**Palletizing robot arm: product brief**

**Who needs it and why**
- Packaging and bottling plants that stack cartons, sacks and crates on pallets, in three shifts.
- They run the robots themselves and pay for repairs. A stopped line costs them more than the spare part.

**What it is**
- A floor-standing robot arm that lifts a load, swings it to the pallet and turns it about the vertical. It never tilts the load.

**Targets**
- Payload 180 kg including the gripper, at 3,200 mm from the base's axis
- Tool face from 0.2 to 1.8 m above the floor, at 2.3 m from the axis
- Load level within 0.3°; repeatability 0.5 mm
- Base swing ±185° at 105°/s; arm joints 95°/s; load turning ±350° at 300°/s
- Mass 1,200 kg at most
- Folded for transport: 2.4 m high at most, lifted on forks of 100 × 45 mm
- An overrun at full speed and load ruins nothing but a cheap part
- A new motor or gearbox needs no re-teaching

**Surroundings**
- 10 to 55 °C, dust and hosing, IP65
- 400 V three-phase, 7.3 kVA, through our existing control cabinet beside the robot

**Must fit**
- Tool face to ISO 9409-1-160-6-M10, facing down
- Gripper supply: 24 V at 2 A, ten signals, air at 6 bar through a 12 mm hose
- Floor: eight M24 anchors on a 930 mm circle, in pairs 8° to either side of the diagonals, and two 20 mm locating pins on the same circle, at the left and right

**Business**
- 400 a year
- A mid-priced product: cost matters, but not ahead of running time
- We have machining, sheet metal, welding, painting, electronics and assembly, with outside suppliers for castings, forgings, mouldings, heat treatment, drives and bearings

---

**What 180 kg at 3.2 m asks**

The worst static case is the arm stretched level. In an emergency stop or a fast swing, inertia comes on top.

**1. Keep the load level with rods**
- A motor at the wrist could hold the load level. A unit like the one that turns the load weighs about 21 kg, and at 2.6 m it costs the shoulder 21 × 9.81 × 2.6 = 540 N m. It is also one more drive to fail.
- Two parallelograms do it without power. A rear rod ties the column to a crank at the elbow, and a front rod ties the crank to the wrist.
- The wrist only translates, so the payload's lever at the shoulder is 2.6 m, not 2.85 m.

**2. Set the lengths by reach and stack height**
- 350 offset + 1,250 link arm + 1,350 forearm + 250 wrist = 3,200 mm.
- At 2.3 m out, the link arm 70.2° up and the forearm 19° up put the tool face at 750 − 280 + 1,176 + 440 = 2,086 mm.

**3. Put the elbow's drive at the elbow**
- A drive on the column with a push rod would take about 75 kg off the elbow. But the elbow travels 180° against the link arm, and a push rod's parallelogram collapses within that travel.

**4. Let gas carry part of the arm**
- The payload loads the shoulder with 180 × 9.81 × 2.6 = 4,590 N m. With the arm's weight I estimate 9,100 N m, more than the drive's rated 5,300.
- A steel spring for the same pull would store about 11 kJ, which takes some 57 kg of wire at 700 MPa.
- A hydropneumatic cylinder, bore 70 and rod 36, is estimated at 40 kg in all. At 94 bar it gives 9.4 × 2,831 mm² × 0.189 m = 5,000 N m.
- It pulls on a pin 195 mm from the axis. A bursting disc opens at 200 bar.

**5. Size each axis**

Each has a servo motor with brake and resolver, and a cycloidal reducer whose own bearings carry the joint. Axes 1 to 3 share one motor, so one spare serves any of them once that joint's input gear is on its shaft.
- **Base swing:** bringing the payload to 105°/s in 0.5 s takes 180 × 3.2² × 1.83 / 0.5 = 6.7 kN m. I estimate that the arm and the rotor double this; the peak is 15 kN m. The top speed needs 4,043 rpm of the motor's 4,500.
- **Shoulder:** at most 4,300 N m remains after the cylinder's lowest pull. The motor gives 27 × 231 × 0.85 = 5,300. Its brake holds 60 × 231 = 13.9 kN m, enough even if the gas is lost.
- **Elbow:** payload and wrist need (180 + 67) × 9.81 × 1.35 = 3,270 N m. The reducer is rated at 3,700, so 430 N m is left for the forearm's weight, whose moment has to be worked out before release.
- **Load turning:** a 180 kg layer of 800 × 600 mm has 15 kg m². Reaching 300°/s in 0.2 s takes 390 N m, and I estimate 210 more for the motor's own rotor; 750 is rated.
- The two large reducers must be bought for tilting moments of 20 kN m in work and 39 in an emergency stop. I estimate 18 and 27.

**6. Iron near the floor, aluminium far out**
- Base, column and link arm are ductile iron. The last two carry the cylinder's 36 kN.
- Forearm, crank, rear rod and wrist frame are A356 aluminium. An iron forearm with the same 8 mm walls would weigh 2.6 times as much.
- The front rod is a carbon tube, 50 × 44, of 0.85 kg; steel of that size would weigh 4.2 kg.
- The rear rod is bowed to pass the elbow's motor and the shoulder barrel.
- The wrist turns on a 60 mm shaft in two taper roller bearings, back to back. The load drive's peak of 1,900 N m bends the shaft by 90 MPa.

**7. Stops that are spent in a crash**
- The base turns through more than 360°, so a fixed stop can't work. A lug on the column pushes a slider, which travels 95 mm either way before the buffer on its end meets the end of its track.
- Every buffer is a crush tube on an M12 stud. The base's takes 85 kN × 92 mm = 7.8 kJ; I estimate that 7.0 arrives.

**8. Cables round the joint, not through it**
- The base reducer's centre holds its input gear. The cables therefore roll in a loop along the drum's wall, behind a hatch.
- Those for elbow and wrist then run through the hollow link arm, loose in bushings, so that the twist spreads over a long length.
- The set is one tree, changed whole. A board in the base reads the resolvers, so one serial line takes their readings to the cabinet.

**9. Zero marks in the links themselves**
- Each axis has a gauge cartridge in one casting and its notch in the next link. Neither belongs to a motor or reducer.

**How it is made**
- **Large links:** sand castings. At 400 a year patterns pay, and cores form the cable rooms. Most sides get about 2° of draft, and machined faces 3 mm of stock. The bores that set the parallelograms are held within 0.1 mm, or 0.15 on the long links.
- **Pins, caps, tool flange, most cylinder parts:** turned; the pins' seats and the rod are ground.
- **Drum, covers, lids, brackets:** laser cut, then rolled or bent where needed.
- **Cable glides:** acetal sheet, laser cut.
- **Fork pockets:** sawn rectangular tube.
- **Bought:** motors, reducers, bearings, seals, buffers, accumulators, cable fittings.

**Order of assembly**
1. Fit out the base: cable glides, drum, boxes, board and trailing stop.
2. Join column and base foot up in a turn-over fixture, so that the carrier's screws go in from above.
3. Add the base motor, the shoulder drive, the link arm and the fork pockets.
4. Build the forearm on the bench with the wrist's bearing cups, elbow drive and crank, and screw it to the link arm.
5. Push the wrist's shaft into the forearm; set spacer, shim, outer cone and locknut.
6. Fit the rods, then lay the cables while hatches and covers are off.
7. Close the covers, fit the counterbalance, close the boxes, fill the reducers with oil, pump the cylinder's oil to 70 bar with the link arm upright and zero the axes.

**Service:** motors unscrew from outside, oil rooms have fillers and drains, and buffers unscrew, the base's once the housing of its stop is off. A motor takes its brake along, and the arm must not fall on the fitter. In the transport pose the gas pulls the link arm forward with 21.1 kN × 0.151 m = 3,200 N m, while its weight pulls it back with an estimated 1,000. So the motors of shoulder and elbow are changed in that pose, in this order:
1. Take the gripper off, and let the counterbalance's oil off through a hose on the fill valve until the gauge shows zero. The hose stays on, its end under oil in an open can, until the link arm is upright again. Shut in, the oil would hold the link arm off its buffer: the weight presses it to only 23 bar, and the accumulators take none below 63.
2. Release the brake of the joint. It sinks 1° onto the rear shoulder buffer or the fold buffer, which carries about 4 kN and crushes only at 125 or 135.
3. Change the motor, drive the link arm upright and pump the oil back to 70 bar.

If a motor is dead, the arm hangs from a hoist before the oil is let off and the brake released, until the joint lies on a buffer.

**Check against the brief**
- **Payload and reach:** reach met, 3,200 mm; payload to be tested.
- **Height range:** met, up to 2,086 mm at 2.3 m; down to 171 mm with the link arm 41° up and the forearm 56° down.
- **Level within 0.3°:** to be tested; the bores alone allow an estimated 0.22°.
- **Repeatability:** to be tested.
- **Travel and speed:** met by ratio and motor speed, as the axes need 3,658 to 4,050 of 4,500 rpm. The rated torques hold near standstill, not at top speed, so cycle times are to be tested.
- **Mass:** missed. I estimate 1,330 kg without cables, 11% over. At least 130 kg, the cables' weight and what the changes below add must come out of the iron castings; which walls can be thinner has to be worked out, and may cost repeatability.
- **Folded height:** met, 750 + 971 + 316 + 53 = 2,090 mm of the 2,400 allowed.
- **Forks:** met in section, as 120 × 76 mm stays free beside the screw heads. Just ahead of the far pocket the cable conduit crosses the fork's line, so forks must come from the rear and not reach through. That pocket must get a stop at its front end, and screws and balance have to be worked out for the lift.
- **Overrun:** partly missed. Each of axes 1 to 3 alone stays within its buffers by estimate, but the front shoulder buffer takes 4.75 kJ where 4.6 arrives. That is too close for a guess: the energy must be worked out from the links' real masses, or the buffer must crush further. If the shoulder drives the forearm into a crank buffer at full speed, up to 3.7 kJ arrives where the two take 2.0 and 1.3; lug and post then turn the elbow back. Load turning has no mechanical stop. Both crank buffers must take 3.7 kJ, which costs forearm travel. As 6° upward must stay for 1.8 m at 2.3 m, the upper one has some 24° at 210 mm, or 88 mm, to crush before the front rod meets the wrist; it then pushes with 3.7 / 0.088 = 42 kN instead of 33, and rear rod, crank and pins must be checked for that and may have to be stronger. Load turning needs a trailing stop, still to be sized.
- **No re-teaching:** to be tested.
- **IP65:** to be tested for motors, reducers, plugs and boxes. The drum is open and drained, and needs no IP65 of its own: it guards insulated cables, hoses and an earth screw, and no live part lies bare in it. Dust and water do reach the greased cable loop, so its life is to be tested with both.
- **10 to 55 °C:** to be tested; the cylinder should reach 127 bar when hot. Servo motors are usually rated at 40 °C, so the maker must give their torque at 55, to set against the shoulder's 4,300 N m.
- **7.3 kVA:** to be tested over real cycles. Still to be asked is whether the existing cabinet can feed three motors of 18 A and one of 7 A, and read the board's serial line.
- **Tool face and floor pattern:** met, with six M10 on 160 mm, facing down, and on 930 mm eight 26 mm holes, 8° either side of the diagonals, and two of 20 mm at left and right.
- **Gripper supply:** met at the wrist frame, by twelve cores and a 12 mm hose; the gripper's own lead must follow the ±350° and is still to be designed.
- **Three shifts:** missed by the base cable loop, which bends on about 76 mm where its cables want 80, and so is a wearing part; all other life is to be tested. Base and drum must be 24 mm higher, for a bend of about 76 + 24 / 2 = 88 mm. That lifts the arm too, but the 171 mm above become 195, still under 0.2 m.
- **Price:** not costed.

**Too heavy, and not yet safe to overrun**

The model that follows has none of these changes yet. Stops and weight hold up its release, and so does the higher drum, as the base's pattern fixes its height.

design.py (build123d, millimetres) builds the pieces and their assembly, and ends with product, the parts list, where each made piece names the folder of its shop programs. Part 1 of 5:

FILE: design.py
"""Four-axis palletizing robot, 180 kg payload and 3200 reach, in its transport pose.

Axis 1 is z and the arm points to -x. Every link keeps the product's y, so that one y names the same layer in all of them.
"""
import math
from bisect import bisect
from collections import defaultdict
from functools import cache
from itertools import accumulate
from types import SimpleNamespace as Sizes
from typing import NamedTuple

from build123d import *


X, Y, Z = Vector(1, 0, 0), Vector(0, 1, 0), Vector(0, 0, 1)
PITCH = {3: 0.5, 4: 0.7, 5: 0.8, 6: 1, 8: 1.25, 10: 1.5, 12: 1.75, 16: 2}
CLEARANCE = {3: 3.4, 4: 4.5, 5: 5.5, 6: 6.6, 8: 9, 10: 11, 12: 13.5, 16: 17.5}
HEAD = {3: 5.5, 4: 7, 5: 8.5, 6: 10, 8: 13, 10: 16, 12: 18, 16: 24}
SUNK_HEAD = 2.24  # ISO 10642, in diameters
DRILL_POINT, JIG_DRILL_POINT = 140, 118
STOCK = 3  # left on castings for machining
DRAFT = 2
BEVEL = STOCK + 1  # cast on the rim of a face that is milled, which leaves its edge broken
EDGE_BREAK, SHEET_BREAK = 0.5, 0.25  # of turned edges; of sawn and laser-cut ones
PRESS, SNUG, SLIP = 0.09, 0.02, 0.06  # on the diameter: of the crank's bearing in its seat and on its journal; of a shaft that slides in

# ---------------------------------------------------------------- axes
SHOULDER_X, SHOULDER_Z = -350, 750
LINK_LENGTH, FOREARM_LENGTH = 1250, 1350
FLANGE_X, FLANGE_Z = -250, -280  # the tool face, from the wrist pivot
AXIS_2, AXIS_3 = -129, 161
AXIS_1_RANGE, AXIS_2_RANGE, AXIS_3_RANGE, AXIS_4_RANGE = (-185, 185), (-129, 0), (-19, 161), (-350, 350)
LINK_RISE, FOREARM_DROP = 180 + AXIS_2, AXIS_2 + AXIS_3
DROP_RANGE = (-19, 100)  # of the forearm below level; the front rod would meet the wrist at -32 and the elbow at 110.5
FRONT_LEG, REAR_LEG = Vector(-336, 0, 316), Vector(342, 0, 258)  # the short sides of the two parallelograms
BOSS_NEAR, BOSS_FAR = -160, -102  # faces of the bosses that hold the rods' pins
PLATE_Y, PLATE_T = (BOSS_NEAR + BOSS_FAR) / 2, 46  # the crank and the wrist's side plate
EYE_GAP = 2

# ---------------------------------------------------------------- drives
# z = 0 is the face that each is screwed to, and +z points to the output
MAIN_MOTOR = Sizes(square=190, corners=240, flange=16, spigot=180, circle=215, screw=12, screw_length=35, frame=160, rear=226,
                   length=252, octagon=164, notch=26,
                   stator=172, rotor=98, stack=100, shaft=32, shaft_length=58, key=10, bearing=(35, 72, 17), brake=(140, 38), resolver=(52, 20),
                   sockets=(183, 214), seat=246, plugs=218)
WRIST_MOTOR = Sizes(square=126, corners=156, flange=12, spigot=110, circle=130, screw=8, screw_length=25, frame=128, rear=194,
                    length=208, octagon=112, notch=19,
                    stator=104, rotor=66, stack=80, shaft=24, shaft_length=45, key=8, bearing=(25, 52, 15), brake=(92, 25), resolver=(37, 15),
                    sockets=(151, 181), seat=162, plugs=144)
MAIN_REDUCER = Sizes(body=400, flange=476, thick=30, circle=440, screws=24, screw=12, screw_length=55, back=25, front=115, output=125, motor=63,
                     out_circle=220, out_screws=16, out_screw=16, out_length=55, grip=28, spigot=100, dowel_at=75, cord=4, plugs=2,
                     ratio=231, drain=True)
ELBOW_REDUCER = Sizes(body=270, flange=325, thick=22, circle=298, screws=16, screw=12, screw_length=45, back=100, front=30, output=40, motor=148,
                      out_circle=168, out_screws=12, out_screw=16, out_length=55, grip=28, spigot=100, dowel_at=63, cord=4, plugs=4,
                      ratio=231, drain=False)
WRIST_REDUCER = Sizes(body=160, flange=204, thick=20, circle=182, screws=12, screw=8, screw_length=35, back=25, front=74, output=80, motor=55,
                      out_circle=76, out_screws=8, out_screw=12, out_length=35, grip=18, spigot=30, dowel_at=54, cord=3, plugs=2,
                      ratio=81, drain=True)
REDUCERS, MOTORS = (MAIN_REDUCER, ELBOW_REDUCER, WRIST_REDUCER), (MAIN_MOTOR, MAIN_MOTOR, WRIST_MOTOR)
SOCKET_HEIGHT, SOCKET_REACH, PLUG_LENGTH = 26, 26, 64
PILOT_DEPTH, SPIGOT_HEIGHT, DOWEL, DOWEL_LENGTH, OIL_PLUG = 20, 8, 10, 20, 10
OIL_GAP, MOTOR_CORD = 5, 2  # behind each reducer; the O-ring round each motor's spigot
DRAIN, DRAIN_THREAD, DRAIN_PLUG, DRAIN_WAY, NIPPLE = 16, 13, 8, 8, 22  # M16 x 1.5 ports that drain the oil rooms of axes 1, 2 and 4
WAIST_Z, SHOULDER_Y, ELBOW_Y, WRIST_Z = 290, -15, 70, -160
WAIST_SEAT = Plane((0, 0, WAIST_Z), X, -Z)  # on the column; x is the side of the motor's sockets
SHOULDER_SEAT = Plane((SHOULDER_X, SHOULDER_Y, SHOULDER_Z), -Z, Y)  # on the column
ELBOW_SEAT = Plane((0, ELBOW_Y, 0), -Z, Y)  # on the forearm
WRIST_SEAT = Plane((FLANGE_X, 0, WRIST_Z), -X, -Z)  # on the wrist frame

# ---------------------------------------------------------------- pivots
# z = 0 is the face of the boss that holds the pin, and +z points into the eye
# Spacers ("ring") stay inside, and shoulder, shim and cap outside, the room that a bearing's cage needs. fillets: at the shank and at the journal.
CAP_T, CAP_SCREW, PIN_SCREW = 8, 6, 10
WRIST_HUB_Y = -30
ROD_PIVOT = Sizes(d=30, press=0.045, covered=True, outer=55, tight=0, width=17, rows=2, neck=12, collar=35, fillets=(1, 0.8), seal=(48, 7), shoulder=48,
                  ring=35, nut_ring=4, nut=(45, 7), pitch=1.5, room=18, spacer=0, shims=(0.1, 0.9), eye=104, circle=78,
                  shank=BOSS_FAR - BOSS_NEAR - 1)  # two 32006 X face to face, KM6
# The wrist tilts its pivot with up to 1.9 kN m either way. The bearings' load centres are 90 apart, and their cups stay tight at 55 C. The shaft is shrunk
# into the whole length of its hub: its edges press with 12 MPa, and the loosest fit with 30 MPa cold and 18 warm.
WRIST_PIVOT = Sizes(d=60, press=0.09, covered=True, outer=95, tight=0.07, width=23, rows=2, neck=14, collar=70, fillets=(2, 1.2), seal=(95, 10), shoulder=86,
                    ring=67, nut_ring=0, nut=(80, 11), pitch=2, room=18, spacer=48, shims=(0.5, 1.6), eye=136, circle=114,
                    shank=WRIST_HUB_Y - BOSS_NEAR - 1)  # two 32012 X back to back, KM12
# At the counterbalance's greatest pull, 36 kN, the mouth of a pin's seat takes 35 MPa; the loosest fit presses with 47.
BALANCER_PIVOT = Sizes(d=50, press=0.07, covered=False, outer=90, tight=0, width=23, rows=1, neck=26.5, collar=58, fillets=(2, 1), seal=(80, 8), shoulder=80,
                       nut_ring=0, nut=(70, 11), pitch=1.5, room=24.5, spacer=0, shims=(0.5, 1), eye=130, circle=108,
                       shank=120)  # one self-aligning 22210 E on the cylinder's axis, KM10
PIN_COVER_D = 88
SHIM, SET_SCREW, KEEPER_AT, KEEPER_DEPTH = 0.7, 8, 76, 2  # a set screw in a groove keeps a pin that has no cover, and the wrist's sleeve
CAP_FLOOR, CORD, RELIEFS = 3, 3, {1.5: (3, 1.2), 2: (4, 1.5)}  # thread reliefs by pitch: width, depth
PIVOT_POSITION, STACK_BAND = 0.1, 0.05  # the zone for each bore of the two parallelograms; plus or minus, on lengths that set a shim or a running gap
FAR_POSITION, FAR_BAND = 0.15, 0.1  # the same on a long link
CRANK_BEARING, NIP = (280, 320, 20), 0.5  # it stands proud of its seat and journal, so that the rings clamp it
CRANK_FACE_Y, RING_T, RING_SCREW = PLATE_Y - PLATE_T / 2, 5, 5
HUB_RING, CRANK_RING = (250, 265, 296), (304, 340, 358)  # bore, screw circle, outside

# ---------------------------------------------------------------- base
FOOT_R, FOOT_T, LUG_H, LUG_SPAN = 500, 32, 70, 11
FOOT_PARTING = BEVEL - STOCK
ANCHOR_CIRCLE, ANCHOR_D, ANCHOR_SEAT, ANCHOR_SPREAD, ANCHOR_Z = 930, 26, 52, 8, 24
DRUM_R, DRUM_T, DRUM_Z, DRUM_TOP, DRUM_OPEN = 423, 2.5, 72, 281, 26
DRUM_JOINT, DRUM_SLOT, LEDGE, LEDGE_ANGLES = 120, 13, 12, (29, 120, -29)  # the hatch's far edge, and the ledges behind the edges
DRUM_LOW, DRUM_HIGH = 85, 262  # heights of the screws
DRUM = Sizes(start=DRUM_JOINT + 0.2, end=360 - DRUM_OPEN, low=(DRUM_JOINT + 3, 160, 200, 254, 286, 328))  # angles of its edges and screws
DRUM_HATCH = Sizes(start=DRUM_OPEN, end=DRUM_JOINT - 0.2, low=(32, 74, DRUM_JOINT - 3))
FLOOR_Z, WALL_R, CONE_TOP, CONE_FOOT, CONE_WALL = 24, 409, 166, 322, 21  # the pedestal is a cone that stands on the foot; its wall is measured level
HOSE_WINDOW, HOSE_WINDOW_R, OUTLET_Z = 60, 268, 49  # the way of the axis 1 drain hose
PEDESTAL_Z = WAIST_Z - MAIN_REDUCER.output
TOWER_X, TOWER_HALF, TOWER_FOOT, TOWER_TOP = 440, 184, 61, 280  # the flat wall at the rear
BOX, BOX_WALL, BOX_FLOOR, BOX_Y, BOX_Z = (170, 140, 100), 5, 8, 90, 134
BOX_PORT, BOX_PORT_AT, BOX_SCREWS, LID_SCREWS = 48, -52, (110, 96), (152, 122)
LID_T, GASKET_T, GASKET_SQUEEZE = 8, 1.5, 0.3  # rubber of 60 Shore A keeps 12% of squeeze midway between the screws
PORT_GROMMETS = {"Motor port grommet": 34, "Data port grommet": 26}  # bores
MOTOR_SOCKET_CUT, MOTOR_SOCKET_SCREWS = (86, 36), (103, 32)  # heavy-duty housing, size 16 B
BOARD, BOARD_AT, BOARD_HOLES, STANDOFF = (92, 100, 1.6), 20, (80, 76), 12
SOCKET_THREAD, AIR_THREAD, FINE, DATA_SOCKETS, AIR_INLET_AT = 20, 14, 1.5, [(40, -42), (40, 42), (-58, 30)], (-58, -26)
STOP_HOUSING, STOP_Z, STOP_ROW, STOP_SCREWS, STOP_DOWELS = (50, 590, 75), 206, 12, (-160, -54, 54, 160), (-120, 120)  # the trailing stop of axis 1
SLIDER, SLIDER_NOSE, SLIDER_FLOOR, SLIDER_TRAVEL, SLIDER_PLAY = (38, 100, 38), (26, 40, 80), 24, 95, 0.2
STOP_DOWEL, RIM_LUG = (12, 40), (488, 60, 26)  # the column's lug: radius, width, height
LINER = Sizes(radii=(338, 402), start=90, end=290, t=5, screw=5, circle=348, screws=(98, 158, 218, 282))  # the cable loop's lower leg lies on it
SHELF = Sizes(radii=(246, 402), start=-64, end=46, t=10, screw=6, circle=390, screws=(-56, -18, 20))  # and its upper leg glides over this
SHELF_POST, EARTH_SCREW, EARTH_WASHER = 180, 6, (6.4, 11, 1)

# ---------------------------------------------------------------- column
RIM_R, RIM_Z, DECK_Z = 425, 284, 306
BARREL_R, MOUTH_R, MOUTH_Y = 244, 175, -300
# z, x0, x1, y0, y1, fullness
CHEEK = [(298, -215, 195, -282, -130, 3.5), (390, -260, 235, -288, -126, 4), (480, -330, 322, -292, -108, 5), (620, -380, 326, -290, -108, 5),
         (710, -380, 256, -286, -108, 5),
         (800, -380, 238, -280, -108, 5), (875, -370, 188, -272, -108, 4.5), (925, -350, 112, -260, -110, 4), (950, -320, 48, -240, -116, 3.5)]
NECK = [(300, -312, -126, -232, 60, 2.6), (370, -352, -128, -256, 48, 2.6), (450, -438, -132, -276, 16, 2.8), (540, -490, -140, -280, -22, 3),
        (620, -500, -170, -262, -30, 3)]
CHEEK_WALL, CHEEK_END_WALL, CHEEK_CORE_R, CHEEK_CORE_TAPER = 12, 16, 50, 0.09
CHEEK_WINDOW = [(-22, 778, 18), (92, 752, 18), (88, 836, 40), (44, 886, 30), (-30, 894, 18)]
CHEEK_RECESS = [(-122, 800, 12), (-68, 780, 14), (-68, 906, 18), (-176, 916, 14)]
TAB, TAB_ROOT = (60, 30, 67), Vector(SHOULDER_X, -148, SHOULDER_Z + BARREL_R - 1)  # cast on for the vise, then milled off, which leaves a small flat
FAR_CHEEK_Y, FAR_CHEEK_T, COLUMN_PIN_BOSS = 267, 44, 56
FORK, FORK_WALL, FORK_X, FORK_Y, FORK_Z, FORK_SCREWS = (580, 160, 90), 7, 55, 300, 467, 340
FORK_PLATE, FORK_BOSS = (80, 60, 10), 42  # spreads each screw's pull over the pocket's wall; the depth of the screw's boss
HOSE_R, HOSE_PAD_Z, HOSE_CLAMP_ANGLES = 378, DECK_Z + 4, (-22, -72, -188)
LOOP_R, LOOP_ANGLE, LOOP_AIM, LOOP_PAD_Z = 360, 60, 6, 292  # the upper end of the cable loop, and how far it points out toward the drum
FLOOR_CLAMP_R, FLOOR_CLAMP_ANGLES, FLOOR_PAD_Z = 368, (38, 82), FLOOR_Z + 4
OIL_PORT_R, OIL_PORT_Y, OIL_PORT_ANGLES = 256, -48, (240, 28, 45)  # axis 2: drain, level plug, and the filler with its breather valve

# ---------------------------------------------------------------- arms
# x, z0, z1, y0, y1, fullness
LINK_BEAM = [(50, -172, 172, 134, 302, 3), (200, -150, 160, 140, 312, 3), (400, -116, 136, 152, 316, 3), (700, -100, 120, 166, 316, 3),
             (950, -94, 112, 166, 314, 3),
             (1090, -112, 124, 150, 308, 3), (1205, -140, 140, 136, 298, 3)]
LINK_RIB, LINK_RIB_ROOT = [(190, -22, 62, 130, 220, 2), (420, -16, 52, 141, 220, 2), (700, -18, 38, 158, 220, 2), (960, -14, 32, 170, 220, 2)], 200
LINK_PARTING, LINK_WALL, LINK_FAR, LINK_PIN_BOSS = 245, 11, 320, 48
LINK_PIN_WEB = Sizes(flank=[(90, 120), (226, 32)], top=LINK_FAR - 4, edge=4)  # ties the pin's boss to the hub; flank: out from axis 2, sideways
LINK_FACE = SHOULDER_Y + MAIN_REDUCER.output
LINK_HUB_R, LINK_HEAD_R = 238, 185
HATCH_X, LINK_PAD_Y = 625, 190  # the pad under the hatch carries a cable clamp and the earth screw
SHOULDER_COVER, ELBOW_COVER, HATCH = (260, 278, 296), (204, 222, 240), (104, 122, 140)  # opening, screw circle, outside
COVER_T, BUSHINGS = 3, {"Shoulder bushing": (76, 90), "Elbow bushing": (44, 54)}  # bore and seat; the bundle turns freely in them
FOREARM_BEAM = [(-1335, -52, 52, -22, 78, 4), (-1200, -48, 72, -26, 88, 5), (-930, -12, 114, -26, 96, 5), (-600, 12, 182, -24, 100, 5),
                (-400, -12, 199, -22, 96, 5),  # the front rod's cap passes here when the forearm is raised
                (-260, -58, 200, -64, 80, 5), (-150, -122, 190, -90, 66, 5), (-30, -166, 168, -92, 64, 5)]
FOREARM_PARTING, FOREARM_WALL, FOREARM_HEAD_R, FOREARM_NEAR = 30, 8, 178, -98
FOREARM_PAD_Y = 104
FOREARM_EARS, EAR_T = [(-1270, -59), (-700, 0)], 16  # under the beam, for screwing it to its fixture
CORE_HOLES, CORE_HOLE_D, CORE_PLUG_Y = [(-600, 98), (-780, 76), (-960, 48)], 50, 98
GLAND_IN, GLAND_OUT, GLAND_THREAD, GLAND_PITCH = Vector(-500, FOREARM_PAD_Y, 104), Vector(-1110, FOREARM_PAD_Y, 26), 50, 1.5
HOLE_RIM = Sizes(d=70, step=12, run=48)  # a rim round each core hole and gland, which runs out into the wall inside the beam
HOLE_RIMS_Y = (84, 82, 80, 82, 77)  # their inner faces, the core holes first
STUB_AT, STUB_D, STUB_LENGTH, STUB_THREAD = Vector(-200, -42, -96), 62, 92, 40  # the breather under the elbow
ELBOW_GLAND_AT = Vector(-180, 26, -109)
GLANDS = {"Inlet gland": (30, 60, 30, 12), "Wrist gland": (22, 60, 30, 12), "Elbow gland": (20, 60, 24, 14)}  # bore, diameter, length, thread
HOSE_BRACKET, HOSE_BRACKET_X, HOSE_BRACKET_Z = (40, 195, 6), -380, (85, 130)
WING, WING_X, WING_Z, WING_ANGLE = (115, 88), -345, 216, 50  # the bracket's bent part, which carries the clamp
REAR_ROD = [(15, -40, 30, 3), (110, -102, 10, 3.5), (300, -158, -36, 4), (560, -172, -52, 4), (830, -162, -58, 4), (1040, -116, -28, 3.5),
            (1160, -68, 8, 3), (1235, -36, 30, 3)]  # x, z0, z1, fullness; the bow clears elbow motor and barrel with either shoulder buffer crushed
REAR_ROD_T, ROD_RIB = 46, 16
TUBE_D, TUBE_BORE, SOCKET_D, SOCKET_FROM, SOCKET_TO = 50, 44, 70, 70, 150
SPIGOT_FROM, SPIGOT_TO, GLUE_GAP, TUBE_PLAY = 58, 118, 0.2, 1  # the bonding jig sets the rod's length within 0.05
CRANK_R = 184

# ---------------------------------------------------------------- wrist
# z, x0, x1, y0, y1, fullness
WRIST_BARREL = [(WRIST_Z - STOCK, -360, -140, -110, 110, 2), (-125, -374, -128, -122, 122, 2), (-60, -384, -124, -128, 128, 2.1),
                (40, -404, -124, -130, 130, 2.1), (100, -430, -126, -130, 130, 2.1), (170, -412, -130, -128, 128, 2.4), (236, -392, -136, -122, 122, 3)]
WRIST_WALL = 12
WRIST_RIM = [(140, 134), (-22, 110, 70), (-110, 222), (-110, 250), (140, 250)]  # y, z: the barrel's rim sweeps up into the horn
WRIST_WINDOW = [(-226, -18, 14), (-122, 48, 32), (-278, 196, 20)]
# behind the side plate's lower leg, blended into hub and barrel
WRIST_HAUNCH = Sizes(corners=[(-240, 4), (-240, -122), (-10, -34), (-10, 44)], y=-104, t=28, edge=10, blend=20)
WRIST_BRACKET_Y, WRIST_BRACKET_X, WRIST_BRACKET_Z, WRIST_BRACKET_END, WRIST_BRACKET_T = -108, (-432, -334), (-142, -58), 96, 4
WRIST_BRACKET_SCREWS, GRIPPER_SOCKET_AT, AIR_OUTLET_AT = [(-346, -88), (-346, -122)], (72, -80), (72, -122)
WRIST_CLAMP_AT = Vector(-205, 134, -70)
TOOL = Sizes(d=200, circle=160, screws=6, screw=10, bore=100, bore_depth=8, pin=10, plate=40, height=86, skirt=168)  # ISO 9409-1-160-6-M10

# ---------------------------------------------------------------- counterbalance, stops, clamps
# The counterbalance is filled to 70 bar at 20 C with the link arm upright. Level, it holds 94 bar at rest, and 127 after a fast stroke at 55 C. It then pulls
# 4,800 to 6,800 N m against the 9,100 N m of arm and payload, and leaves axis 2 at most 4,300 N m either way, loaded or empty
BALANCER_REACH, BALANCER_RISE, BALANCER_CRANK, BALANCER_Y = 750, 6, 195, 332  # the rear pin from axis 2, and its angle above level
ACCUMULATOR_D, ACCUMULATOR_LENGTH, ACCUMULATOR_WALL = 150, 138, 6  # 1.4 litres
BALANCER_EYE_LENGTH, STUD, STUD_PITCH, STUD_LENGTH = 90, 30, 2, 26
BOTTOM_D, BOTTOM_T, BARREL_TUBE, BARREL_D, BARREL_BORE, BARREL_LENGTH, BARREL_SEAT = 130, 30, 85, 82, 70, 292, 14
MANIFOLD, CHAMBER, PORT_AT, PORT_THREAD, OIL_WAY = (294, 100, 56), (72, 32), 120, 18, 22.5
VENT, VENT_AT, FILL_AT, LOCK_AT = 6, 31, 84, 76  # the vent behind the piston, the fill valve, the set screw in each eye
PISTON_T, PISTON_GAP, PISTON_ROD_D, PISTON_ROD_LENGTH, TIE_RODS, TIE_ROD_LENGTH = 40, 0.6, 36, 314, 74, 364
PISTON_STUD = Sizes(d=24, length=38, spigot=28, spigot_length=14, groove=(4.5, 10), back_up=1.4)  # the O-ring seals on the plain spigot
ROD_FLATS, PISTON_PINS = (32, 16, 12), (6, 42, 7)  # for tightening the piston: across, width, middle from the shoulder; diameter, circle, depth
PISTON_SEAL, WEAR_RING, WEAR_RING_AT = (60, 8), (66.9, 4), 3.5  # root and width of the grooves, ISO 5597 and ISO 10766
SEAL_PLAY = 0.3  # of each U-ring, along its groove
ROD_GUIDE = Sizes(d=58, press=0.06, flange=(64, 4), nose=(48, 10), length=MANIFOLD[2] - CHAMBER[1], lip=41.5, o_ring=4)
ROD_SEAL, ROD_WIPER = (46, 6, 14), (44, 17, 22)  # diameter and ends of the grooves, ISO 5597 and ISO 6195 A
# A buffer is a steel crush tube under a plastic cap, and is changed after a crash. Each goes solid before a rod or link meets another. "brings": the kJ of links,
# load and rotor at full speed and reach, and of the drive's rated torque and the unbalanced weight over the stroke
BUFFERS = {"Trailing stop buffer": Sizes(d=36, length=130, crush=92, kn=85),  # takes 7.8, axis 1 brings 7.0
           "Front shoulder buffer": Sizes(d=42, length=65, crush=38, kn=125),  # 4.75 against 4.6
           "Rear shoulder buffer": Sizes(d=42, length=48, crush=22, kn=125),  # 2.75 against 1.9
           "Stop buffer": Sizes(d=36, length=65, crush=42, kn=85),  # axis 3 stretched: 3.6 against 1.2
           "Fold buffer": Sizes(d=42, length=65, crush=13, kn=135),  # axis 3 folded, where the wrist is 3.6 degrees from the column: 1.75 against 1.5
           "Lower crank buffer": Sizes(d=32, length=55, crush=31, kn=65),  # axis 3 lowering: 2.0 against 1.6
           "Upper crank buffer": Sizes(d=28, length=65, crush=40, kn=33)}  # lifting: 1.3 against 1.2; soft, as the rear rod's lever is short with the link arm back
BUFFER_STUD, WAIST_BUFFER = (12, 14), BUFFERS["Trailing stop buffer"]
STOP_LUG, STOP_FLANK, STOP_SEATS, OVERRUN = 50, 48, 60, 1  # the lugs' width; a post's square flanks, and how far apart; degrees before they meet
# A post's buffers: that on the side of greater angles first. heel: how much wider a lug is at its root.
SHOULDER_STOP = Sizes(centre=Vector(SHOULDER_X, 150, SHOULDER_Z), r=270, angle=270, heel=60, buffers=("Rear shoulder buffer", "Front shoulder buffer"))
ELBOW_STOP = Sizes(centre=Vector(0, 112, 0), r=218, angle=144, heel=25, buffers=("Fold buffer", "Stop buffer"))
# From the middle of the elbow's post: along its path, and away from the axis.
ELBOW_POST_RIB = [(10, 21), (14, 48), (32, 48)]  # one of a pair on the post's outer side, which take the buffers' thrust
ELBOW_PLINTH = [(-56, -35), (84, -35), (84, 56), (-33, 56), (-56, 24)]
ELBOW_PAD = Sizes(size=150, at=(16, -15), t=38, corner=20, haunch=(75, 30))  # inside the beam; its haunch ties the plinth to the head
CRANK_STOP = Sizes(centre=Vector(0, -82, 0), r=210, angle=5, buffers=("Upper crank buffer", "Lower crank buffer"))  # ends the forearm's drop
DROP_LUG_R, DROP_LUG_T, DROP_LUG_HEEL = 226, 36, 42  # the forearm's two lugs for it; the heel in degrees
GAUGE, GAUGE_PIN = 12, 4  # M12 x 1 zeroing cartridges; each pin rests 3 over a notch in the next link's casting
GAUGE_REACH, GAUGE_EAR = 27, 28  # from a cartridge's seat to its notch; the width of an ear that holds one
HOSE_CLAMP = Sizes(bore=54, length=86, height=66, centre=33, holes=66, screw_length=80)  # DIN 3015-1
FOREARM_CLAMP = Sizes(**{**vars(HOSE_CLAMP), "bore": 30, "height": 69, "screw_length": 75})  # with a reducing insert and a cover plate
LOOP_CLAMP = Sizes(bore=40, length=71, height=58, centre=29, holes=52, screw_length=65)  # DIN 3015-1
WRIST_CLAMP = Sizes(bore=22, length=50, height=36, centre=18, holes=33, screw_length=45)  # DIN 3015-1
CLAMPS = {"Hose clamp": HOSE_CLAMP, "Forearm clamp": FOREARM_CLAMP, "Loop clamp": LOOP_CLAMP, "Wrist clamp": WRIST_CLAMP}
CLAMP_WIDTH, CLAMP_THREAD = 30, 10


# ================================================================ sketches and features
def polar(r, angle, z=0.0):
    return Vector(r * math.cos(math.radians(angle)), r * math.sin(math.radians(angle)), z)


def swung(r, angle, y=0.0):
    """A point in the arm's plane, at an angle from +x toward +z."""
    return Vector(r * math.cos(math.radians(angle)), y, r * math.sin(math.radians(angle)))


def across(x=0.0, z=0.0):
    """A frame whose axis runs along +y through x, z."""
    return Plane((x, 0, z), X, Y)


def side(y):
    """The arm's plane at y, drawn in x and z; its normal is -y."""
    return Plane.XZ.offset(-y)


def bolt_circle(plane, d, count, z=0.0, start=None):
    start = 180 / count if start is None else start
    return [plane.from_local_coords(polar(d / 2, start + 360 * k / count, z)) for k in range(count)]


def grid(size, z=0.0, x=0.0):
    return [Vector(x + a * size[0] / 2, b * size[1] / 2, z) for a, b in ((1, 1), (-1, 1), (-1, -1), (1, -1))]


def outline(corners, plane=Plane.XY):
    """A face through corners (u, v) or (u, v, radius)."""
    face = Face(Wire.make_polygon([(*c[:2], 0) for c in corners]))
    for c in corners:
        if len(c) > 2:
            face = face.fillet_2d(c[2], [face.vertices().sort_by_distance((*c[:2], 0))[0]])
    return plane * face


def belt(circles, plane=Plane.XY):
    """The face inside a belt laid anticlockwise round circles (u, v, radius); a negative radius is a hollow."""
    runs = []
    for (u, v, r), (p, q, s) in zip(circles, circles[1:] + circles[:1]):
        way = Vector(p - u, q - v)
        lean, way = (r - s) / way.length, way.normalized()
        out = way * lean + way.cross(Z) * math.sqrt(1 - lean * lean)
        runs.append((Vector(u, v) + out * r, Vector(p, q) + out * s))
    edges = [edge for (a, b), (c, _) in zip(runs, runs[1:] + runs[:1]) for edge in (Edge.make_line(a, b), Edge.make_tangent_arc(b, b - a, c))]
    return plane * Face(Wire(edges))


def hollow(a, b, r):
    """The hollow of radius r in a belt between the circles a and b."""
    way = Vector(b[0] - a[0], b[1] - a[1])
    along = ((a[2] + r + 1) ** 2 - (b[2] + r + 1) ** 2 + way.length ** 2) / (2 * way.length)
    centre = Vector(*a[:2]) + way.normalized() * along + way.normalized().cross(Z) * math.sqrt((a[2] + r + 1) ** 2 - along ** 2)
    return centre.X, centre.Y, -r


def turn(profile, plane=Plane.XY, mode=Mode.ADD, arc=360):
    """Revolves a half section (radius, height) about the plane's normal."""
    revolve(outline(profile, Plane(plane.origin, plane.x_dir, -plane.y_dir)), Axis(plane.origin, plane.z_dir), arc, mode=mode)


def ring(bore, d, z0, z1):
    return [(bore / 2, z0), (d / 2, z0), (d / 2, z1), (bore / 2, z1)]


def boss(r, z0, z1, parting=None, bore=0):
    """The half section of a cast boss: r at the parting, with draft away from it."""
    parting = z0 if parting is None else parting
    levels = [z0, parting, z1] if min(z0, z1) < parting < max(z0, z1) else [z0, z1]
    return [(bore / 2, z0), *((r - abs(z - parting) * math.tan(math.radians(DRAFT)), z) for z in levels), (bore / 2, z1)]


def bevelled_boss(r, z0, z1, parting=None):
    """A boss with a bevel round each free end; without a parting, z0 is its root."""
    bevel, free = math.copysign(BEVEL, z1 - z0), parting is not None
    wall = boss(r, z0 + bevel * free, z1 - bevel, parting)[1:-1]
    return [(0, z0), *[(wall[0][0] - BEVEL, z0)] * free, *wall, (wall[-1][0] - BEVEL, z1), (0, z1)]


def cast_plate(face, thickness, edge):
    """A plate with draft to both sides of its face, and rounded edges."""
    with BuildPart() as part:
        extrude(face, thickness / 2)
        draft(part.faces() - part.faces().filter_by(Plane(face)), Plane(face), DRAFT)
        fillet(part.faces().filter_by(Plane(face)).sort_by(SortBy.AREA)[0].edges(), edge)
        mirror(about=Plane(face))
    return part.part


def section(x, y0, y1, z0, z1, n, mid):
    """A full oval across X, widest at mid, from where both halves lean in by the draft. n: 2 an ellipse, 6 nearly square."""
    y, half, edges = (y0 + y1) / 2, (y1 - y0) / 2, []
    turns = [k * math.pi / 400 for k in range(401)]
    rise = [abs(math.sin(t)) ** (2 / n) if 0 < k < 400 else 0 for k, t in enumerate(turns)]
    for high in (z1 - mid, z0 - mid):
        lean = math.tan(math.radians(1.5 * DRAFT)) * abs(high)
        fine = [(x, y + (half - lean * r) * math.copysign(abs(math.cos(t)) ** (2 / n), math.cos(t)), mid + high * r) for t, r in zip(turns, rise)]
        run = [0, *accumulate(map(math.dist, fine, fine[1:]))]
        spots = [(bisect(run, s := run[-1] * k / 12) - 1, s) for k in range(1, 12)]
        points = [Vector(fine[0]), *(Vector(fine[i]) + (Vector(fine[i + 1]) - Vector(fine[i])) * ((s - run[i]) / (run[i + 1] - run[i])) for i, s in spots),
                  Vector(fine[-1])]
        ways = [Vector(0, -lean, way * high).normalized() * (run[-1] / 12) for way in (1, -1)]
        edges.append(Edge.make_spline(points, ways, parameters=list(range(13)), scale=False))
    return Wire(edges)


def even(rows, count=16):
    """Rows at even steps, on curves that pass through the given ones and never overshoot them."""
    steps = [math.hypot(b[0] - a[0], max(abs(v - u) for u, v in zip(a[1:5], b[1:5]))) for a, b in zip(rows, rows[1:])]
    rates = [[(v - u) / h for u, v in zip(a, b)] for a, b, h in zip(rows, rows[1:], steps)]
    slopes = [rates[0], *([2 * p * q / (p + q) if p * q > 0 else 0 for p, q in zip(a, b)] for a, b in zip(rates, rates[1:])), rates[-1]]
    out = []
    for i in range(count):
        s, k = i * sum(steps) / (count - 1), 0
        while k < len(steps) - 1 and s > steps[k]:
            s, k = s - steps[k], k + 1
        t, h = s / steps[k], steps[k]
        out.append([(1 + 2 * t) * (1 - t) ** 2 * a + t * (1 - t) ** 2 * h * p + t * t * (3 - 2 * t) * b + t * t * (t - 1) * h * q
                    for a, b, p, q in zip(rows[k], rows[k + 1], slopes[k], slopes[k + 1])])
    return out


def limb(rows, parting, wall=0, between=(-math.inf, math.inf)):
    """Sections along x for a loft, from rows (x, z0, z1, y0, y1, fullness); with a wall, those of the room inside."""
    return [Face(across() * section(x, wall - z1, -z0 - wall, y0 + wall, y1 - wall, n, parting))
            for x, z0, z1, y0, y1, n in even(rows) if between[0] <= x <= between[1]]


def trunk(rows, wall=0, between=(-math.inf, math.inf)):
    """Sections along z for a loft, from rows (z, x0, x1, y0, y1, fullness); with a wall, those of the room inside."""
    return [Face(Plane.ZX * section(z, x0 + wall, x1 - wall, y0 + wall, y1 - wall, n, (y0 + y1) / 2))
            for z, x0, x1, y0, y1, n in even(rows) if between[0] <= z <= between[1]]


class Flat(NamedTuple):
    """A round machined face; inside "open" there is no metal to cut. out points away from the metal."""
    name: str
    at: Vector
    out: Vector
    d: float
    open: float = 0


class Bore(NamedTuple):
    """A fitting bore with a lead-in chamfer, opened from a cored or earlier hole."""
    name: str
    at: Vector
    out: Vector
    d: float
    depth: float
    cored: float = 0
    lead: float = 1
    through: bool = False


class Holes(NamedTuple):
    """A pattern of holes: "drill", "tap", "ream" or "flat" (a spot face or counterbore)."""
    name: str
    points: list
    out: Vector
    d: float
    depth: float
    kind: str = "drill"
    through: bool = False
    fine: float = 0
    sink: float = 0
    point: float = DRILL_POINT

    @property
    def pitch(self):
        return self.fine or PITCH[self.d]

    @property
    def drill(self):
        return round((self.d - self.pitch) * 10 + 0.01) / 10 if self.kind == "tap" else self.d - 0.2 * (self.kind == "ream")

    @property
    def drilled(self):
        return self.depth + (0 if self.through else 3 * self.pitch if self.kind == "tap" else 2 * (self.kind == "ream" and self.point == DRILL_POINT))


def far_mouths(holes, thickness):
    """The countersinks at the other ends of through holes."""
    return holes._replace(name="countersinks", points=[p - holes.out * thickness for p in holes.points], out=-holes.out, depth=1)


def machine(*features):
    """Cuts flats, bores and holes into the piece that is being built."""
    for f in features:
        if isinstance(f, Flat):
            turn(ring(f.open, f.d, 0, 2 * STOCK), Plane(f.at, z_dir=f.out), Mode.SUBTRACT)
        elif isinstance(f, Bore):
            mouth = [(f.d / 2 + f.lead, 0), (f.d / 2, -f.lead)] if f.lead else [(f.d / 2, 0)]
            turn([(0, 0), *mouth, (f.d / 2, -f.depth), (0, -f.depth)], Plane(f.at, z_dir=f.out), Mode.SUBTRACT)
        else:
            mouth = [(f.sink / 2, 0), (f.d / 2, (f.d - f.sink) / 2)] if f.sink else [(f.d / 2, 0)]
            point = f.drilled + f.drill / 2 / math.tan(math.radians(f.point / 2))
            pilot = [(f.drill / 2, -f.depth), (f.drill / 2, -f.drilled)] if f.drilled > f.depth else []
            floor = [(0, -f.depth)] if f.through or f.kind == "flat" else [*pilot, (0, -point)]
            hole = Solid.revolve(outline([(0, 0), *mouth, (f.d / 2, -f.depth), *floor], Plane.XZ), 360, Axis.Z)
            with Locations(*standing(f)):
                add(hole, mode=Mode.SUBTRACT)


def standing(holes, above=0.0):
    """A place on each hole of a pattern, z out of the metal."""
    return [Plane(p + holes.out * above, z_dir=holes.out).location for p in holes.points]


def screw_holes(name, points, screw, thickness, sunk=False, out=Z):
    return Holes(name, points, out, CLEARANCE[screw], thickness, through=True, sink=SUNK_HEAD * screw * sunk)


def case_seat(seat, reducer, motor):
    """What a housing needs on the reducer's side: face, pilot, the motor's bore and the reducer's screw circle."""
    out, wall = seat.z_dir, reducer.motor - reducer.back - OIL_GAP
    floor = -reducer.back - OIL_GAP
    return [Flat("reducer face", seat.origin, out, reducer.flange + 4, reducer.body - 10),
            Bore("reducer pilot", seat.origin, out, reducer.body, PILOT_DEPTH + 2, reducer.body - 2 * STOCK, through=True),
            Bore("motor pilot", seat.origin + out * floor, out, motor.spigot, wall + STOCK + 1, motor.spigot - 2 * STOCK, 0, True),
            Holes("reducer screws", bolt_circle(seat, reducer.circle, reducer.screws), out, reducer.screw, reducer.screw_length - reducer.thick + 3, "tap")]


def motor_seat(seat, reducer, motor):
    """The motor's face, its four blind screw holes, the holes for oil and air, and the O-ring's recess."""
    out, wall = -seat.z_dir, reducer.motor - reducer.back - OIL_GAP
    return [Flat("motor face", seat.origin + out * reducer.motor, out, motor.seat, motor.spigot - 10),
            Holes("motor screws", bolt_circle(seat, motor.circle, 4, -reducer.motor), out, motor.screw,
                  motor.screw_length - motor.flange + 1.5 * PITCH[motor.screw], "tap"),
            Holes("oil holes", bolt_circle(seat, motor.plugs, 4, -reducer.motor, -90)[:reducer.plugs], out, OIL_PLUG, wall, "tap", True, 1),
            Bore("O-ring recess", seat.origin + out * reducer.motor, out, motor.spigot + 2.8 * MOTOR_CORD, 0.8 * MOTOR_CORD, motor.spigot, 0)]


def gear_room(reducer, motor):
    """The half section of the cored room for a reducer and its motor's shaft."""
    r, floor = reducer.body / 2, -reducer.back - OIL_GAP
    return [(0, STOCK + 1), (r - STOCK, STOCK + 1), (r - STOCK, -PILOT_DEPTH), (r + 3, -PILOT_DEPTH - 1), (r + 3, floor + 4), (r - 1, floor),
            (motor.spigot / 2 - STOCK, floor),
            (motor.spigot / 2 - STOCK, -reducer.motor - STOCK - 1), (0, -reducer.motor - STOCK - 1)]


def output_seat(plane, reducer):
    """What a link needs for a reducer's carrier; the plane lies on the carrier's face, z into the link."""
    out = -plane.z_dir
    return [Flat("carrier face", plane.origin, out, 0.8 * reducer.body + 20, reducer.spigot - 10),
            Bore("carrier pilot", plane.origin, out, reducer.spigot, reducer.grip + STOCK + 1, reducer.spigot - 2 * STOCK, through=True),
            screw_holes("carrier screws", bolt_circle(plane, reducer.out_circle, reducer.out_screws), reducer.out_screw, reducer.grip + STOCK, out=out),
            Holes("dowel", bolt_circle(plane, 2 * reducer.dowel_at, 1, start=0), out, DOWEL, DOWEL_LENGTH / 2 + 1, "ream")]


def output_spot_faces(plane, reducer):
    return Holes("spot faces", bolt_circle(plane, reducer.out_circle, reducer.out_screws, reducer.grip + STOCK), plane.z_dir,
                 HEAD[reducer.out_screw] + 2, STOCK, "flat")


def journal_end(pivot):
    return pivot.neck + pivot.rows * pivot.width + pivot.spacer


def eye_end(pivot):
    return journal_end(pivot) + pivot.room


def eye_seat(plane, pivot):
    """The cap's face, the seats of bearings and seal, and the cap's screws. Tight cups share one plain bore with the seal."""
    out, end = plane.z_dir, eye_end(pivot)
    core = pivot.seal[0] - 2 * STOCK
    stepped = [Bore("bearing seat", plane.origin + out * end, out, pivot.outer, end - pivot.neck, core),
               Bore("seal seat", plane.origin + out * pivot.neck, out, pivot.seal[0], pivot.neck, core, 0, True)]
    plain = [Bore("bearing seat", plane.origin + out * end, out, pivot.outer - pivot.tight, end + 1, core, through=True)]
    return [Flat("cap face", plane.origin + out * end, out, pivot.eye + 8), *(plain if pivot.tight else stepped),
            Holes("cap screws", bolt_circle(plane, pivot.circle, 4, end), out, CAP_SCREW, 14, "tap")]


def eye_back(plane, pivot):
    return Flat("back of the eye", plane.origin + plane.z_dir * EYE_GAP, -plane.z_dir, pivot.eye + 8)


def pin_seat(plane, pivot, depth=None, through=True):
    return [Flat("collar face", plane.origin, plane.z_dir, pivot.eye + 12),
            Bore("pin seat", plane.origin, plane.z_dir, pivot.d, depth or pivot.shank + STOCK + 2, pivot.d - 2 * STOCK, pivot.fillets[0], through)]


def pin_back(plane, pivot):
    return Flat("cover face", plane.origin - plane.z_dir * (pivot.shank + 1), -plane.z_dir, pivot.eye + 12)


def keeper_hole(plane, pivot, way, boss_r):
    return Holes("set screw", [plane.origin - plane.z_dir * KEEPER_AT + way * boss_r], way, SET_SCREW, boss_r - pivot.d / 2 + KEEPER_DEPTH, "tap", True)


def clamp_holes(plane, clamp, depth=CLAMP_THREAD + 2, through=False):
    """A clamp stands on the plane, its bore along x."""
    return Holes("clamp screws", bolt_circle(plane, clamp.holes, 2), plane.z_dir, 6, depth, "tap", through)


def clamp_pad(plane, clamp, depth):
    with BuildSketch(plane) as plan:
        RectangleRounded(CLAMP_WIDTH + 6, clamp.length + 2, 5)
    return extrude(plan.sketch, depth, dir=-plane.z_dir, mode=Mode.PRIVATE)


def earth_point(at, out):
    """The bare face of a boss, and the thread, for an earth lug."""
    return [Holes("earth face", [at + out * STOCK], out, 18, STOCK, "flat"), Holes("earth screw", [at], out, EARTH_SCREW, 13, "tap")]


def oil_port(at, out, depth):
    return [Holes("oil way", [at], out, DRAIN - FINE, depth, point=JIG_DRILL_POINT), Holes("oil port", [at], out, DRAIN, DRAIN_THREAD, "tap", fine=FINE)]


def stop_reach(stop, s):
    """From a post's flank, s = 1 or -1, to the middle of a lug that meets its buffer."""
    return BUFFERS[stop.buffers[s < 0]].length + STOP_LUG / 2


def stop_spread(stop, s):
    """The angle from a post's middle to that of a lug which meets a buffer squarely."""
    reach = stop_reach(stop, s)
    return s * math.degrees(math.atan(reach / stop.r) + math.asin(STOP_SEATS / 2 / math.hypot(reach, stop.r)))


def buffer_seats(stop):
    """The two flanks of a post; x points away from the axis."""
    ways = {s: (swung(1, stop.angle + stop_spread(stop, s)), swung(1, stop.angle + stop_spread(stop, s) + s * 90)) for s in (1, -1)}
    return [Plane(stop.centre + radial * stop.r - out * stop_reach(stop, s), radial, out) for s, (radial, out) in ways.items()]


def post_corners(stop):
    """A post as cast, in x and z: along one flank toward the axis, and back along the other."""
    ends = [seat.from_local_coords((way * k * STOP_FLANK / 2, 0, STOCK)) for seat, way in zip(buffer_seats(stop), (1, -1)) for k in (1, -1)]
    return [(p.X, p.Z) for p in ends]


def stop_post(stop, root, height, ribs=()):
    """A post that stands free along y, with a bevel at each corner and round its top. ribs: more corners, on the side away from the axis."""
    half = STOP_FLANK / 2
    flank = [(half, STOCK - BEVEL), (half - BEVEL, STOCK), (BEVEL - half, STOCK), (-half, STOCK - BEVEL)]
    corners = [seat.from_local_coords((way * x, 0, z)) for seat, way in zip(buffer_seats(stop), (1, -1)) for x, z in flank]
    with BuildPart(mode=Mode.PRIVATE) as post:
        extrude(outline([(p.X, p.Z) for p in (*corners, *ribs)], side(root)), height, dir=Y, taper=1.2)
        chamfer(post.edges().group_by(Axis.Y)[-1], STOCK)
    return post.part


def buffer_hole(at, out):
    return Holes("buffer stud", [at], out, BUFFER_STUD[0], BUFFER_STUD[1] + 3, "tap")


def gauge_hole(notch, depth):
    """The thread of a cartridge that stands over this notch."""
    return Holes("zeroing cartridge", [notch.points[0] + notch.out * GAUGE_REACH], notch.out, GAUGE, depth, "tap", True, 1)


def rim_notch(centre, r, angle, y):
    return Holes("zeroing notch", [centre + swung(r, angle, y)], swung(1, angle), 5, 1)


def gauge_ear(corners, centre, angle):
    """An ear on a hub, from its corners (radius, y)."""
    extrude(outline(corners, Plane(centre, swung(1, angle), swung(1, angle + 90))), GAUGE_EAR / 2, both=True)


def mill_flanks(stop):
    with Locations(*buffer_seats(stop)):
        Box(STOP_FLANK + 16, STOP_FLANK, 2 * STOCK, align=(Align.CENTER, Align.CENTER, Align.MIN), mode=Mode.SUBTRACT)


# ================================================================ base
ANCHORS = [polar(ANCHOR_CIRCLE / 2, 45 + 90 * k + s * ANCHOR_SPREAD, ANCHOR_Z) for k in range(4) for s in (-1, 1)]
PEDESTAL = WAIST_SEAT.offset(MAIN_REDUCER.output)
FLOOR_CLAMPS = [Plane(polar(FLOOR_CLAMP_R, a, FLOOR_PAD_Z), polar(1, a + 90), Z) for a in FLOOR_CLAMP_ANGLES]
BASE_EARTH = earth_point(polar(CONE_FOOT, 60, FLOOR_Z + 16), Z)
LINER_FIXING, SHELF_FIXING = (Holes("glide screws", [polar(glide.circle, a, FLOOR_Z) for a in glide.screws], Z, glide.screw, 13, "tap") for glide in (LINER, SHELF))
BASE_FLOOR = [*(clamp_holes(seat, LOOP_CLAMP) for seat in FLOOR_CLAMPS), LINER_FIXING, SHELF_FIXING, BASE_EARTH[1]]
OIL_OUTLET = Holes("oil outlet", [Vector(TOWER_X + 6.5, 0, OUTLET_Z)], X, DRAIN, 43, "tap", True, FINE)
BOX_SEATS = [Plane((TOWER_X, s * BOX_Y, BOX_Z), Y * s, X) for s in (-1, 1)]
MOTOR_BOX, DATA_BOX = (seat.offset(GASKET_T - GASKET_SQUEEZE) for seat in BOX_SEATS)
DRUM_SCREWS, DRUM_HATCH_SCREWS = ([Holes("drum screw", [polar(DRUM_R, a, z)], polar(1, a), 6, 18, "tap", True)
                                   for z, angles in ((DRUM_LOW, sheet.low), (DRUM_HIGH, (sheet.low[0], sheet.low[-1]))) for a in angles]
                                  for sheet in (DRUM, DRUM_HATCH))
BASE_DRAINS = Holes("drain holes", bolt_circle(Plane.XY, 2 * (CONE_FOOT + 9), 12, FLOOR_Z + 1), Z, 8, FLOOR_Z + 1, through=True)
DRAIN_MOUTHS = far_mouths(BASE_DRAINS, BASE_DRAINS.depth)._replace(depth=7, sink=20)  # wide, as they open on a slope
BASE_NOTCH = Holes("zeroing notch", [Vector(RIM_R - 8, 0, TOWER_TOP)], Z, 5, 1)
BOX_FIXING = Holes("box screws", [box.from_local_coords(p) for box in BOX_SEATS for p in grid(BOX_SCREWS)], X, 6, 14, "tap")
STOP_FIXING = [Holes("trailing stop screws", [Vector(TOWER_X, y, STOP_Z + STOP_ROW) for y in STOP_SCREWS], X, 12, 23, "tap"),
               Holes("trailing stop dowels", [Vector(TOWER_X, y, STOP_Z + STOP_ROW) for y in STOP_DOWELS], X, STOP_DOWEL[0], STOP_DOWEL[1] / 2 + 1, "ream",
                     point=JIG_DRILL_POINT)]
ANCHOR_HOLES = Holes("anchor holes for M24", [p - Z * ANCHOR_Z for p in ANCHORS], -Z, ANCHOR_D, ANCHOR_Z + STOCK + 1, through=True, sink=ANCHOR_D + 1)
BASE_BELOW = [Flat("foot", Vector(), -Z, 2 * FOOT_R + 12, 2 * (CONE_FOOT + 16)),
              Flat("seat of the carrier screws", PEDESTAL.origin - Z * MAIN_REDUCER.grip, -Z, MAIN_REDUCER.out_circle + 30, MAIN_REDUCER.out_circle - 30),
              ANCHOR_HOLES, DRAIN_MOUTHS, Holes("locating holes", bolt_circle(Plane.XY, ANCHOR_CIRCLE, 2), -Z, 20, 18, "ream", sink=22, point=JIG_DRILL_POINT)]

BASE_ABOVE = [*output_seat(PEDESTAL, MAIN_REDUCER), *(Flat("anchor seat", p, Z, ANCHOR_SEAT) for p in ANCHORS), far_mouths(ANCHOR_HOLES, ANCHOR_Z)]
BASE_BEHIND = [*(Bore("cable port", box.from_local_coords((BOX_PORT_AT, 0)), X, BOX_PORT, 42, lead=2, through=True) for box in BOX_SEATS),
               BOX_FIXING, *STOP_FIXING]


@cache
def base_frame_casting():
    top, under = PEDESTAL_Z + STOCK, PEDESTAL_Z - MAIN_REDUCER.grip - STOCK
    inside = [(CONE_TOP - CONE_WALL + (CONE_FOOT - CONE_TOP) * (top - z) / (top - FLOOR_Z), z, 20) for z in (under, 6)]
    with BuildPart() as part:
        turn([(CONE_FOOT + 28, -STOCK), (FOOT_R - BEVEL, -STOCK), (FOOT_R, FOOT_PARTING), (FOOT_R - 2, FOOT_T - 4, 8),
              (DRUM_R + 1, FOOT_T + 10, 8), (DRUM_R - 1, 98, 2), (WALL_R + 2, 98, 3),
              (WALL_R, FLOOR_Z, 6), (CONE_FOOT, FLOOR_Z, 30), (CONE_TOP, top), (MAIN_REDUCER.spigot / 2 - STOCK, top),
              (MAIN_REDUCER.spigot / 2 - STOCK - 1, under), *inside])
        turn(boss(HOSE_WINDOW / 2 + 2, under, 0), Plane(X * HOSE_WINDOW_R), Mode.SUBTRACT)
        turn(boss(8.5, -20, STOCK), Plane(BASE_EARTH[1].points[0]))
        with BuildSketch(*(seat.offset(-8) for seat in FLOOR_CLAMPS)):
            RectangleRounded(CLAMP_WIDTH + 6, LOOP_CLAMP.length + 4, 5)
        extrude(amount=8, taper=DRAFT)
        with BuildPart(mode=Mode.PRIVATE) as lug:
            with BuildSketch(Plane.XY.offset(FOOT_PARTING)) as plan:
                with BuildLine(mode=Mode.PRIVATE):
                    spine = CenterArc((0, 0), FOOT_R - 67, -LUG_SPAN, 2 * LUG_SPAN)
                SlotArc(spine, 140)
            extrude(amount=LUG_H - FOOT_PARTING, taper=4)
            extrude(-plan.sketch.face(), BEVEL, taper=45)
            fillet(lug.edges().group_by(Axis.Z)[-1], 10)
            Cylinder(DRUM_R - 8, 4 * LUG_H, mode=Mode.SUBTRACT)
        with PolarLocations(0, 4, 45):
            add(lug.part)
        for p in ANCHORS:
            turn([(0, STOCK - BEVEL), (36, STOCK - BEVEL, 4), (40, LUG_H), (0, LUG_H)], Plane(p + Vector(p.X, p.Y).normalized() * 5), Mode.SUBTRACT)
            turn([(0, STOCK - BEVEL), (ANCHOR_SEAT / 2, STOCK - BEVEL), (ANCHOR_SEAT / 2 - BEVEL, STOCK), (0, STOCK)], Plane(p))
        with BuildPart() as tower:
            flank = [(340, -TOWER_HALF - 2), (TOWER_X - 1, -TOWER_HALF - 2), (TOWER_X + 7, 6 - TOWER_HALF)]
            extrude(outline([*flank, *((x, -y) for x, y in reversed(flank))], Plane.XY.offset(20)), TOWER_TOP - 20, taper=1.2)
            chamfer(tower.edges().group_by(Axis.Z)[-1].sort_by(Axis.X)[-1], STOCK)
            turn([(0, 0), (WALL_R - 6, 0), (WALL_R + 1, TOWER_TOP), (0, TOWER_TOP)], mode=Mode.SUBTRACT)
        for angle in LEDGE_ANGLES:
            turn(ring(2 * WALL_R - 1, 2 * DRUM_R - 1, FLOOR_Z - 4, TOWER_TOP - 4), Plane((0, 0, 0), polar(1, angle - LEDGE / 2), Z), arc=LEDGE)
    return part.part


@cache
def make_base_frame():
    with BuildPart() as part:
        add(base_frame_casting())
        with Locations((TOWER_X, 0, TOWER_FOOT)):
            Box(20, 2 * TOWER_HALF + 20, TOWER_TOP, align=(Align.MIN, Align.CENTER, Align.MIN), mode=Mode.SUBTRACT)
        machine(*BASE_BELOW, *BASE_ABOVE, *BASE_BEHIND, *DRUM_SCREWS, *DRUM_HATCH_SCREWS, BASE_DRAINS, BASE_NOTCH, BASE_EARTH[0], *BASE_FLOOR, OIL_OUTLET)
    return part.part


def drum_sheet(sheet, holes):
    with BuildPart() as part:
        turn(ring(2 * DRUM_R, 2 * (DRUM_R + DRUM_T), DRUM_Z, DRUM_TOP), Plane((0, 0, 0), polar(1, sheet.start), Z), arc=sheet.end - sheet.start)
        chamfer(part.edges(), SHEET_BREAK)
        with BuildSketch(*(Plane(hole.points[0], Z.cross(hole.out), hole.out) for hole in holes)):
            SlotOverall(DRUM_SLOT, CLEARANCE[6])
        extrude(amount=2 * DRUM_T, both=True, mode=Mode.SUBTRACT)
    return part.part


@cache
def make_base_drum():
    return drum_sheet(DRUM, DRUM_SCREWS)


@cache
def make_drum_hatch():
    """Opens the way to the cable loop, its clamps, the earth screw and the screws of the axis 1 reducer's case."""
    return drum_sheet(DRUM_HATCH, DRUM_HATCH_SCREWS)


def glide_holes(glide):
    return screw_holes("screw holes", [polar(glide.circle, a, glide.t) for a in glide.screws], glide.screw, glide.t, True)


def loop_glide(glide):
    with BuildPart() as part:
        turn(ring(*(2 * r for r in glide.radii), 0, glide.t), Plane((0, 0, 0), polar(1, glide.start), Z), arc=glide.end - glide.start)
        fillet(part.edges().filter_by(Axis.Z), 15)
        machine(glide_holes(glide))
    return part.part


@cache
def make_loop_liner():
    return loop_glide(LINER)


@cache
def make_loop_shelf():
    return loop_glide(SHELF)


# ================================================================ rotating column
SHOULDER_AXIS = across(SHOULDER_X, SHOULDER_Z)
COLUMN_PIN = Plane((SHOULDER_X + REAR_LEG.X, BOSS_NEAR, SHOULDER_Z + REAR_LEG.Z), X, -Y)
COLUMN_BALANCER_PIN = Plane(SHOULDER_AXIS.origin + swung(BALANCER_REACH, BALANCER_RISE, BALANCER_Y), X, Y)
RIM_CLAMPS = [Plane(polar(HOSE_R, a, HOSE_PAD_Z), polar(1, a - 90), Z) for a in HOSE_CLAMP_ANGLES]
DECK_CLAMP = Plane(polar(LOOP_R, LOOP_ANGLE, LOOP_PAD_Z), polar(1, LOOP_ANGLE - 90 - LOOP_AIM), -Z)
SHOULDER_OIL = [oil_port(SHOULDER_AXIS.origin + swung(OIL_PORT_R, a, OIL_PORT_Y), swung(1, a), 76) for a in OIL_PORT_ANGLES]
FORK_FIXING = [Holes("fork pocket screws", [Vector(FORK_X + k * FORK_SCREWS / 2, s * FORK_Y, FORK_Z) for k in (-1, 1)], Y * s, 16, 28, "tap") for s in (-1, 1)]
WAIST_GAUGE = Holes("zeroing cartridge", [Vector(RIM_R - 8, 0, RIM_Z + 23)], Z, GAUGE, 23, "tap", True, 1)
SHOULDER_NOTCH_R, SHOULDER_NOTCH_Y = LINK_HUB_R - 3.5, 44  # on the link arm's skirt; axis 2 is zeroed upright
SHOULDER_GAUGE = gauge_hole(rim_notch(SHOULDER_AXIS.origin, SHOULDER_NOTCH_R, 0, SHOULDER_NOTCH_Y), 19)
COLUMN_KEEPER = keeper_hole(COLUMN_BALANCER_PIN, BALANCER_PIVOT, swung(1, 33), COLUMN_PIN_BOSS)
COLUMN_BELOW = case_seat(WAIST_SEAT, MAIN_REDUCER, MAIN_MOTOR)
COLUMN_WAIST_MOTOR = motor_seat(WAIST_SEAT, MAIN_REDUCER, MAIN_MOTOR)
COLUMN_SHOULDER = [*case_seat(SHOULDER_SEAT, MAIN_REDUCER, MAIN_MOTOR), pin_back(COLUMN_PIN, ROD_PIVOT)]
COLUMN_FAR = [*pin_seat(COLUMN_BALANCER_PIN, BALANCER_PIVOT), *(Flat("fork pad", p, Y, 72) for p in FORK_FIXING[1].points), FORK_FIXING[1]]
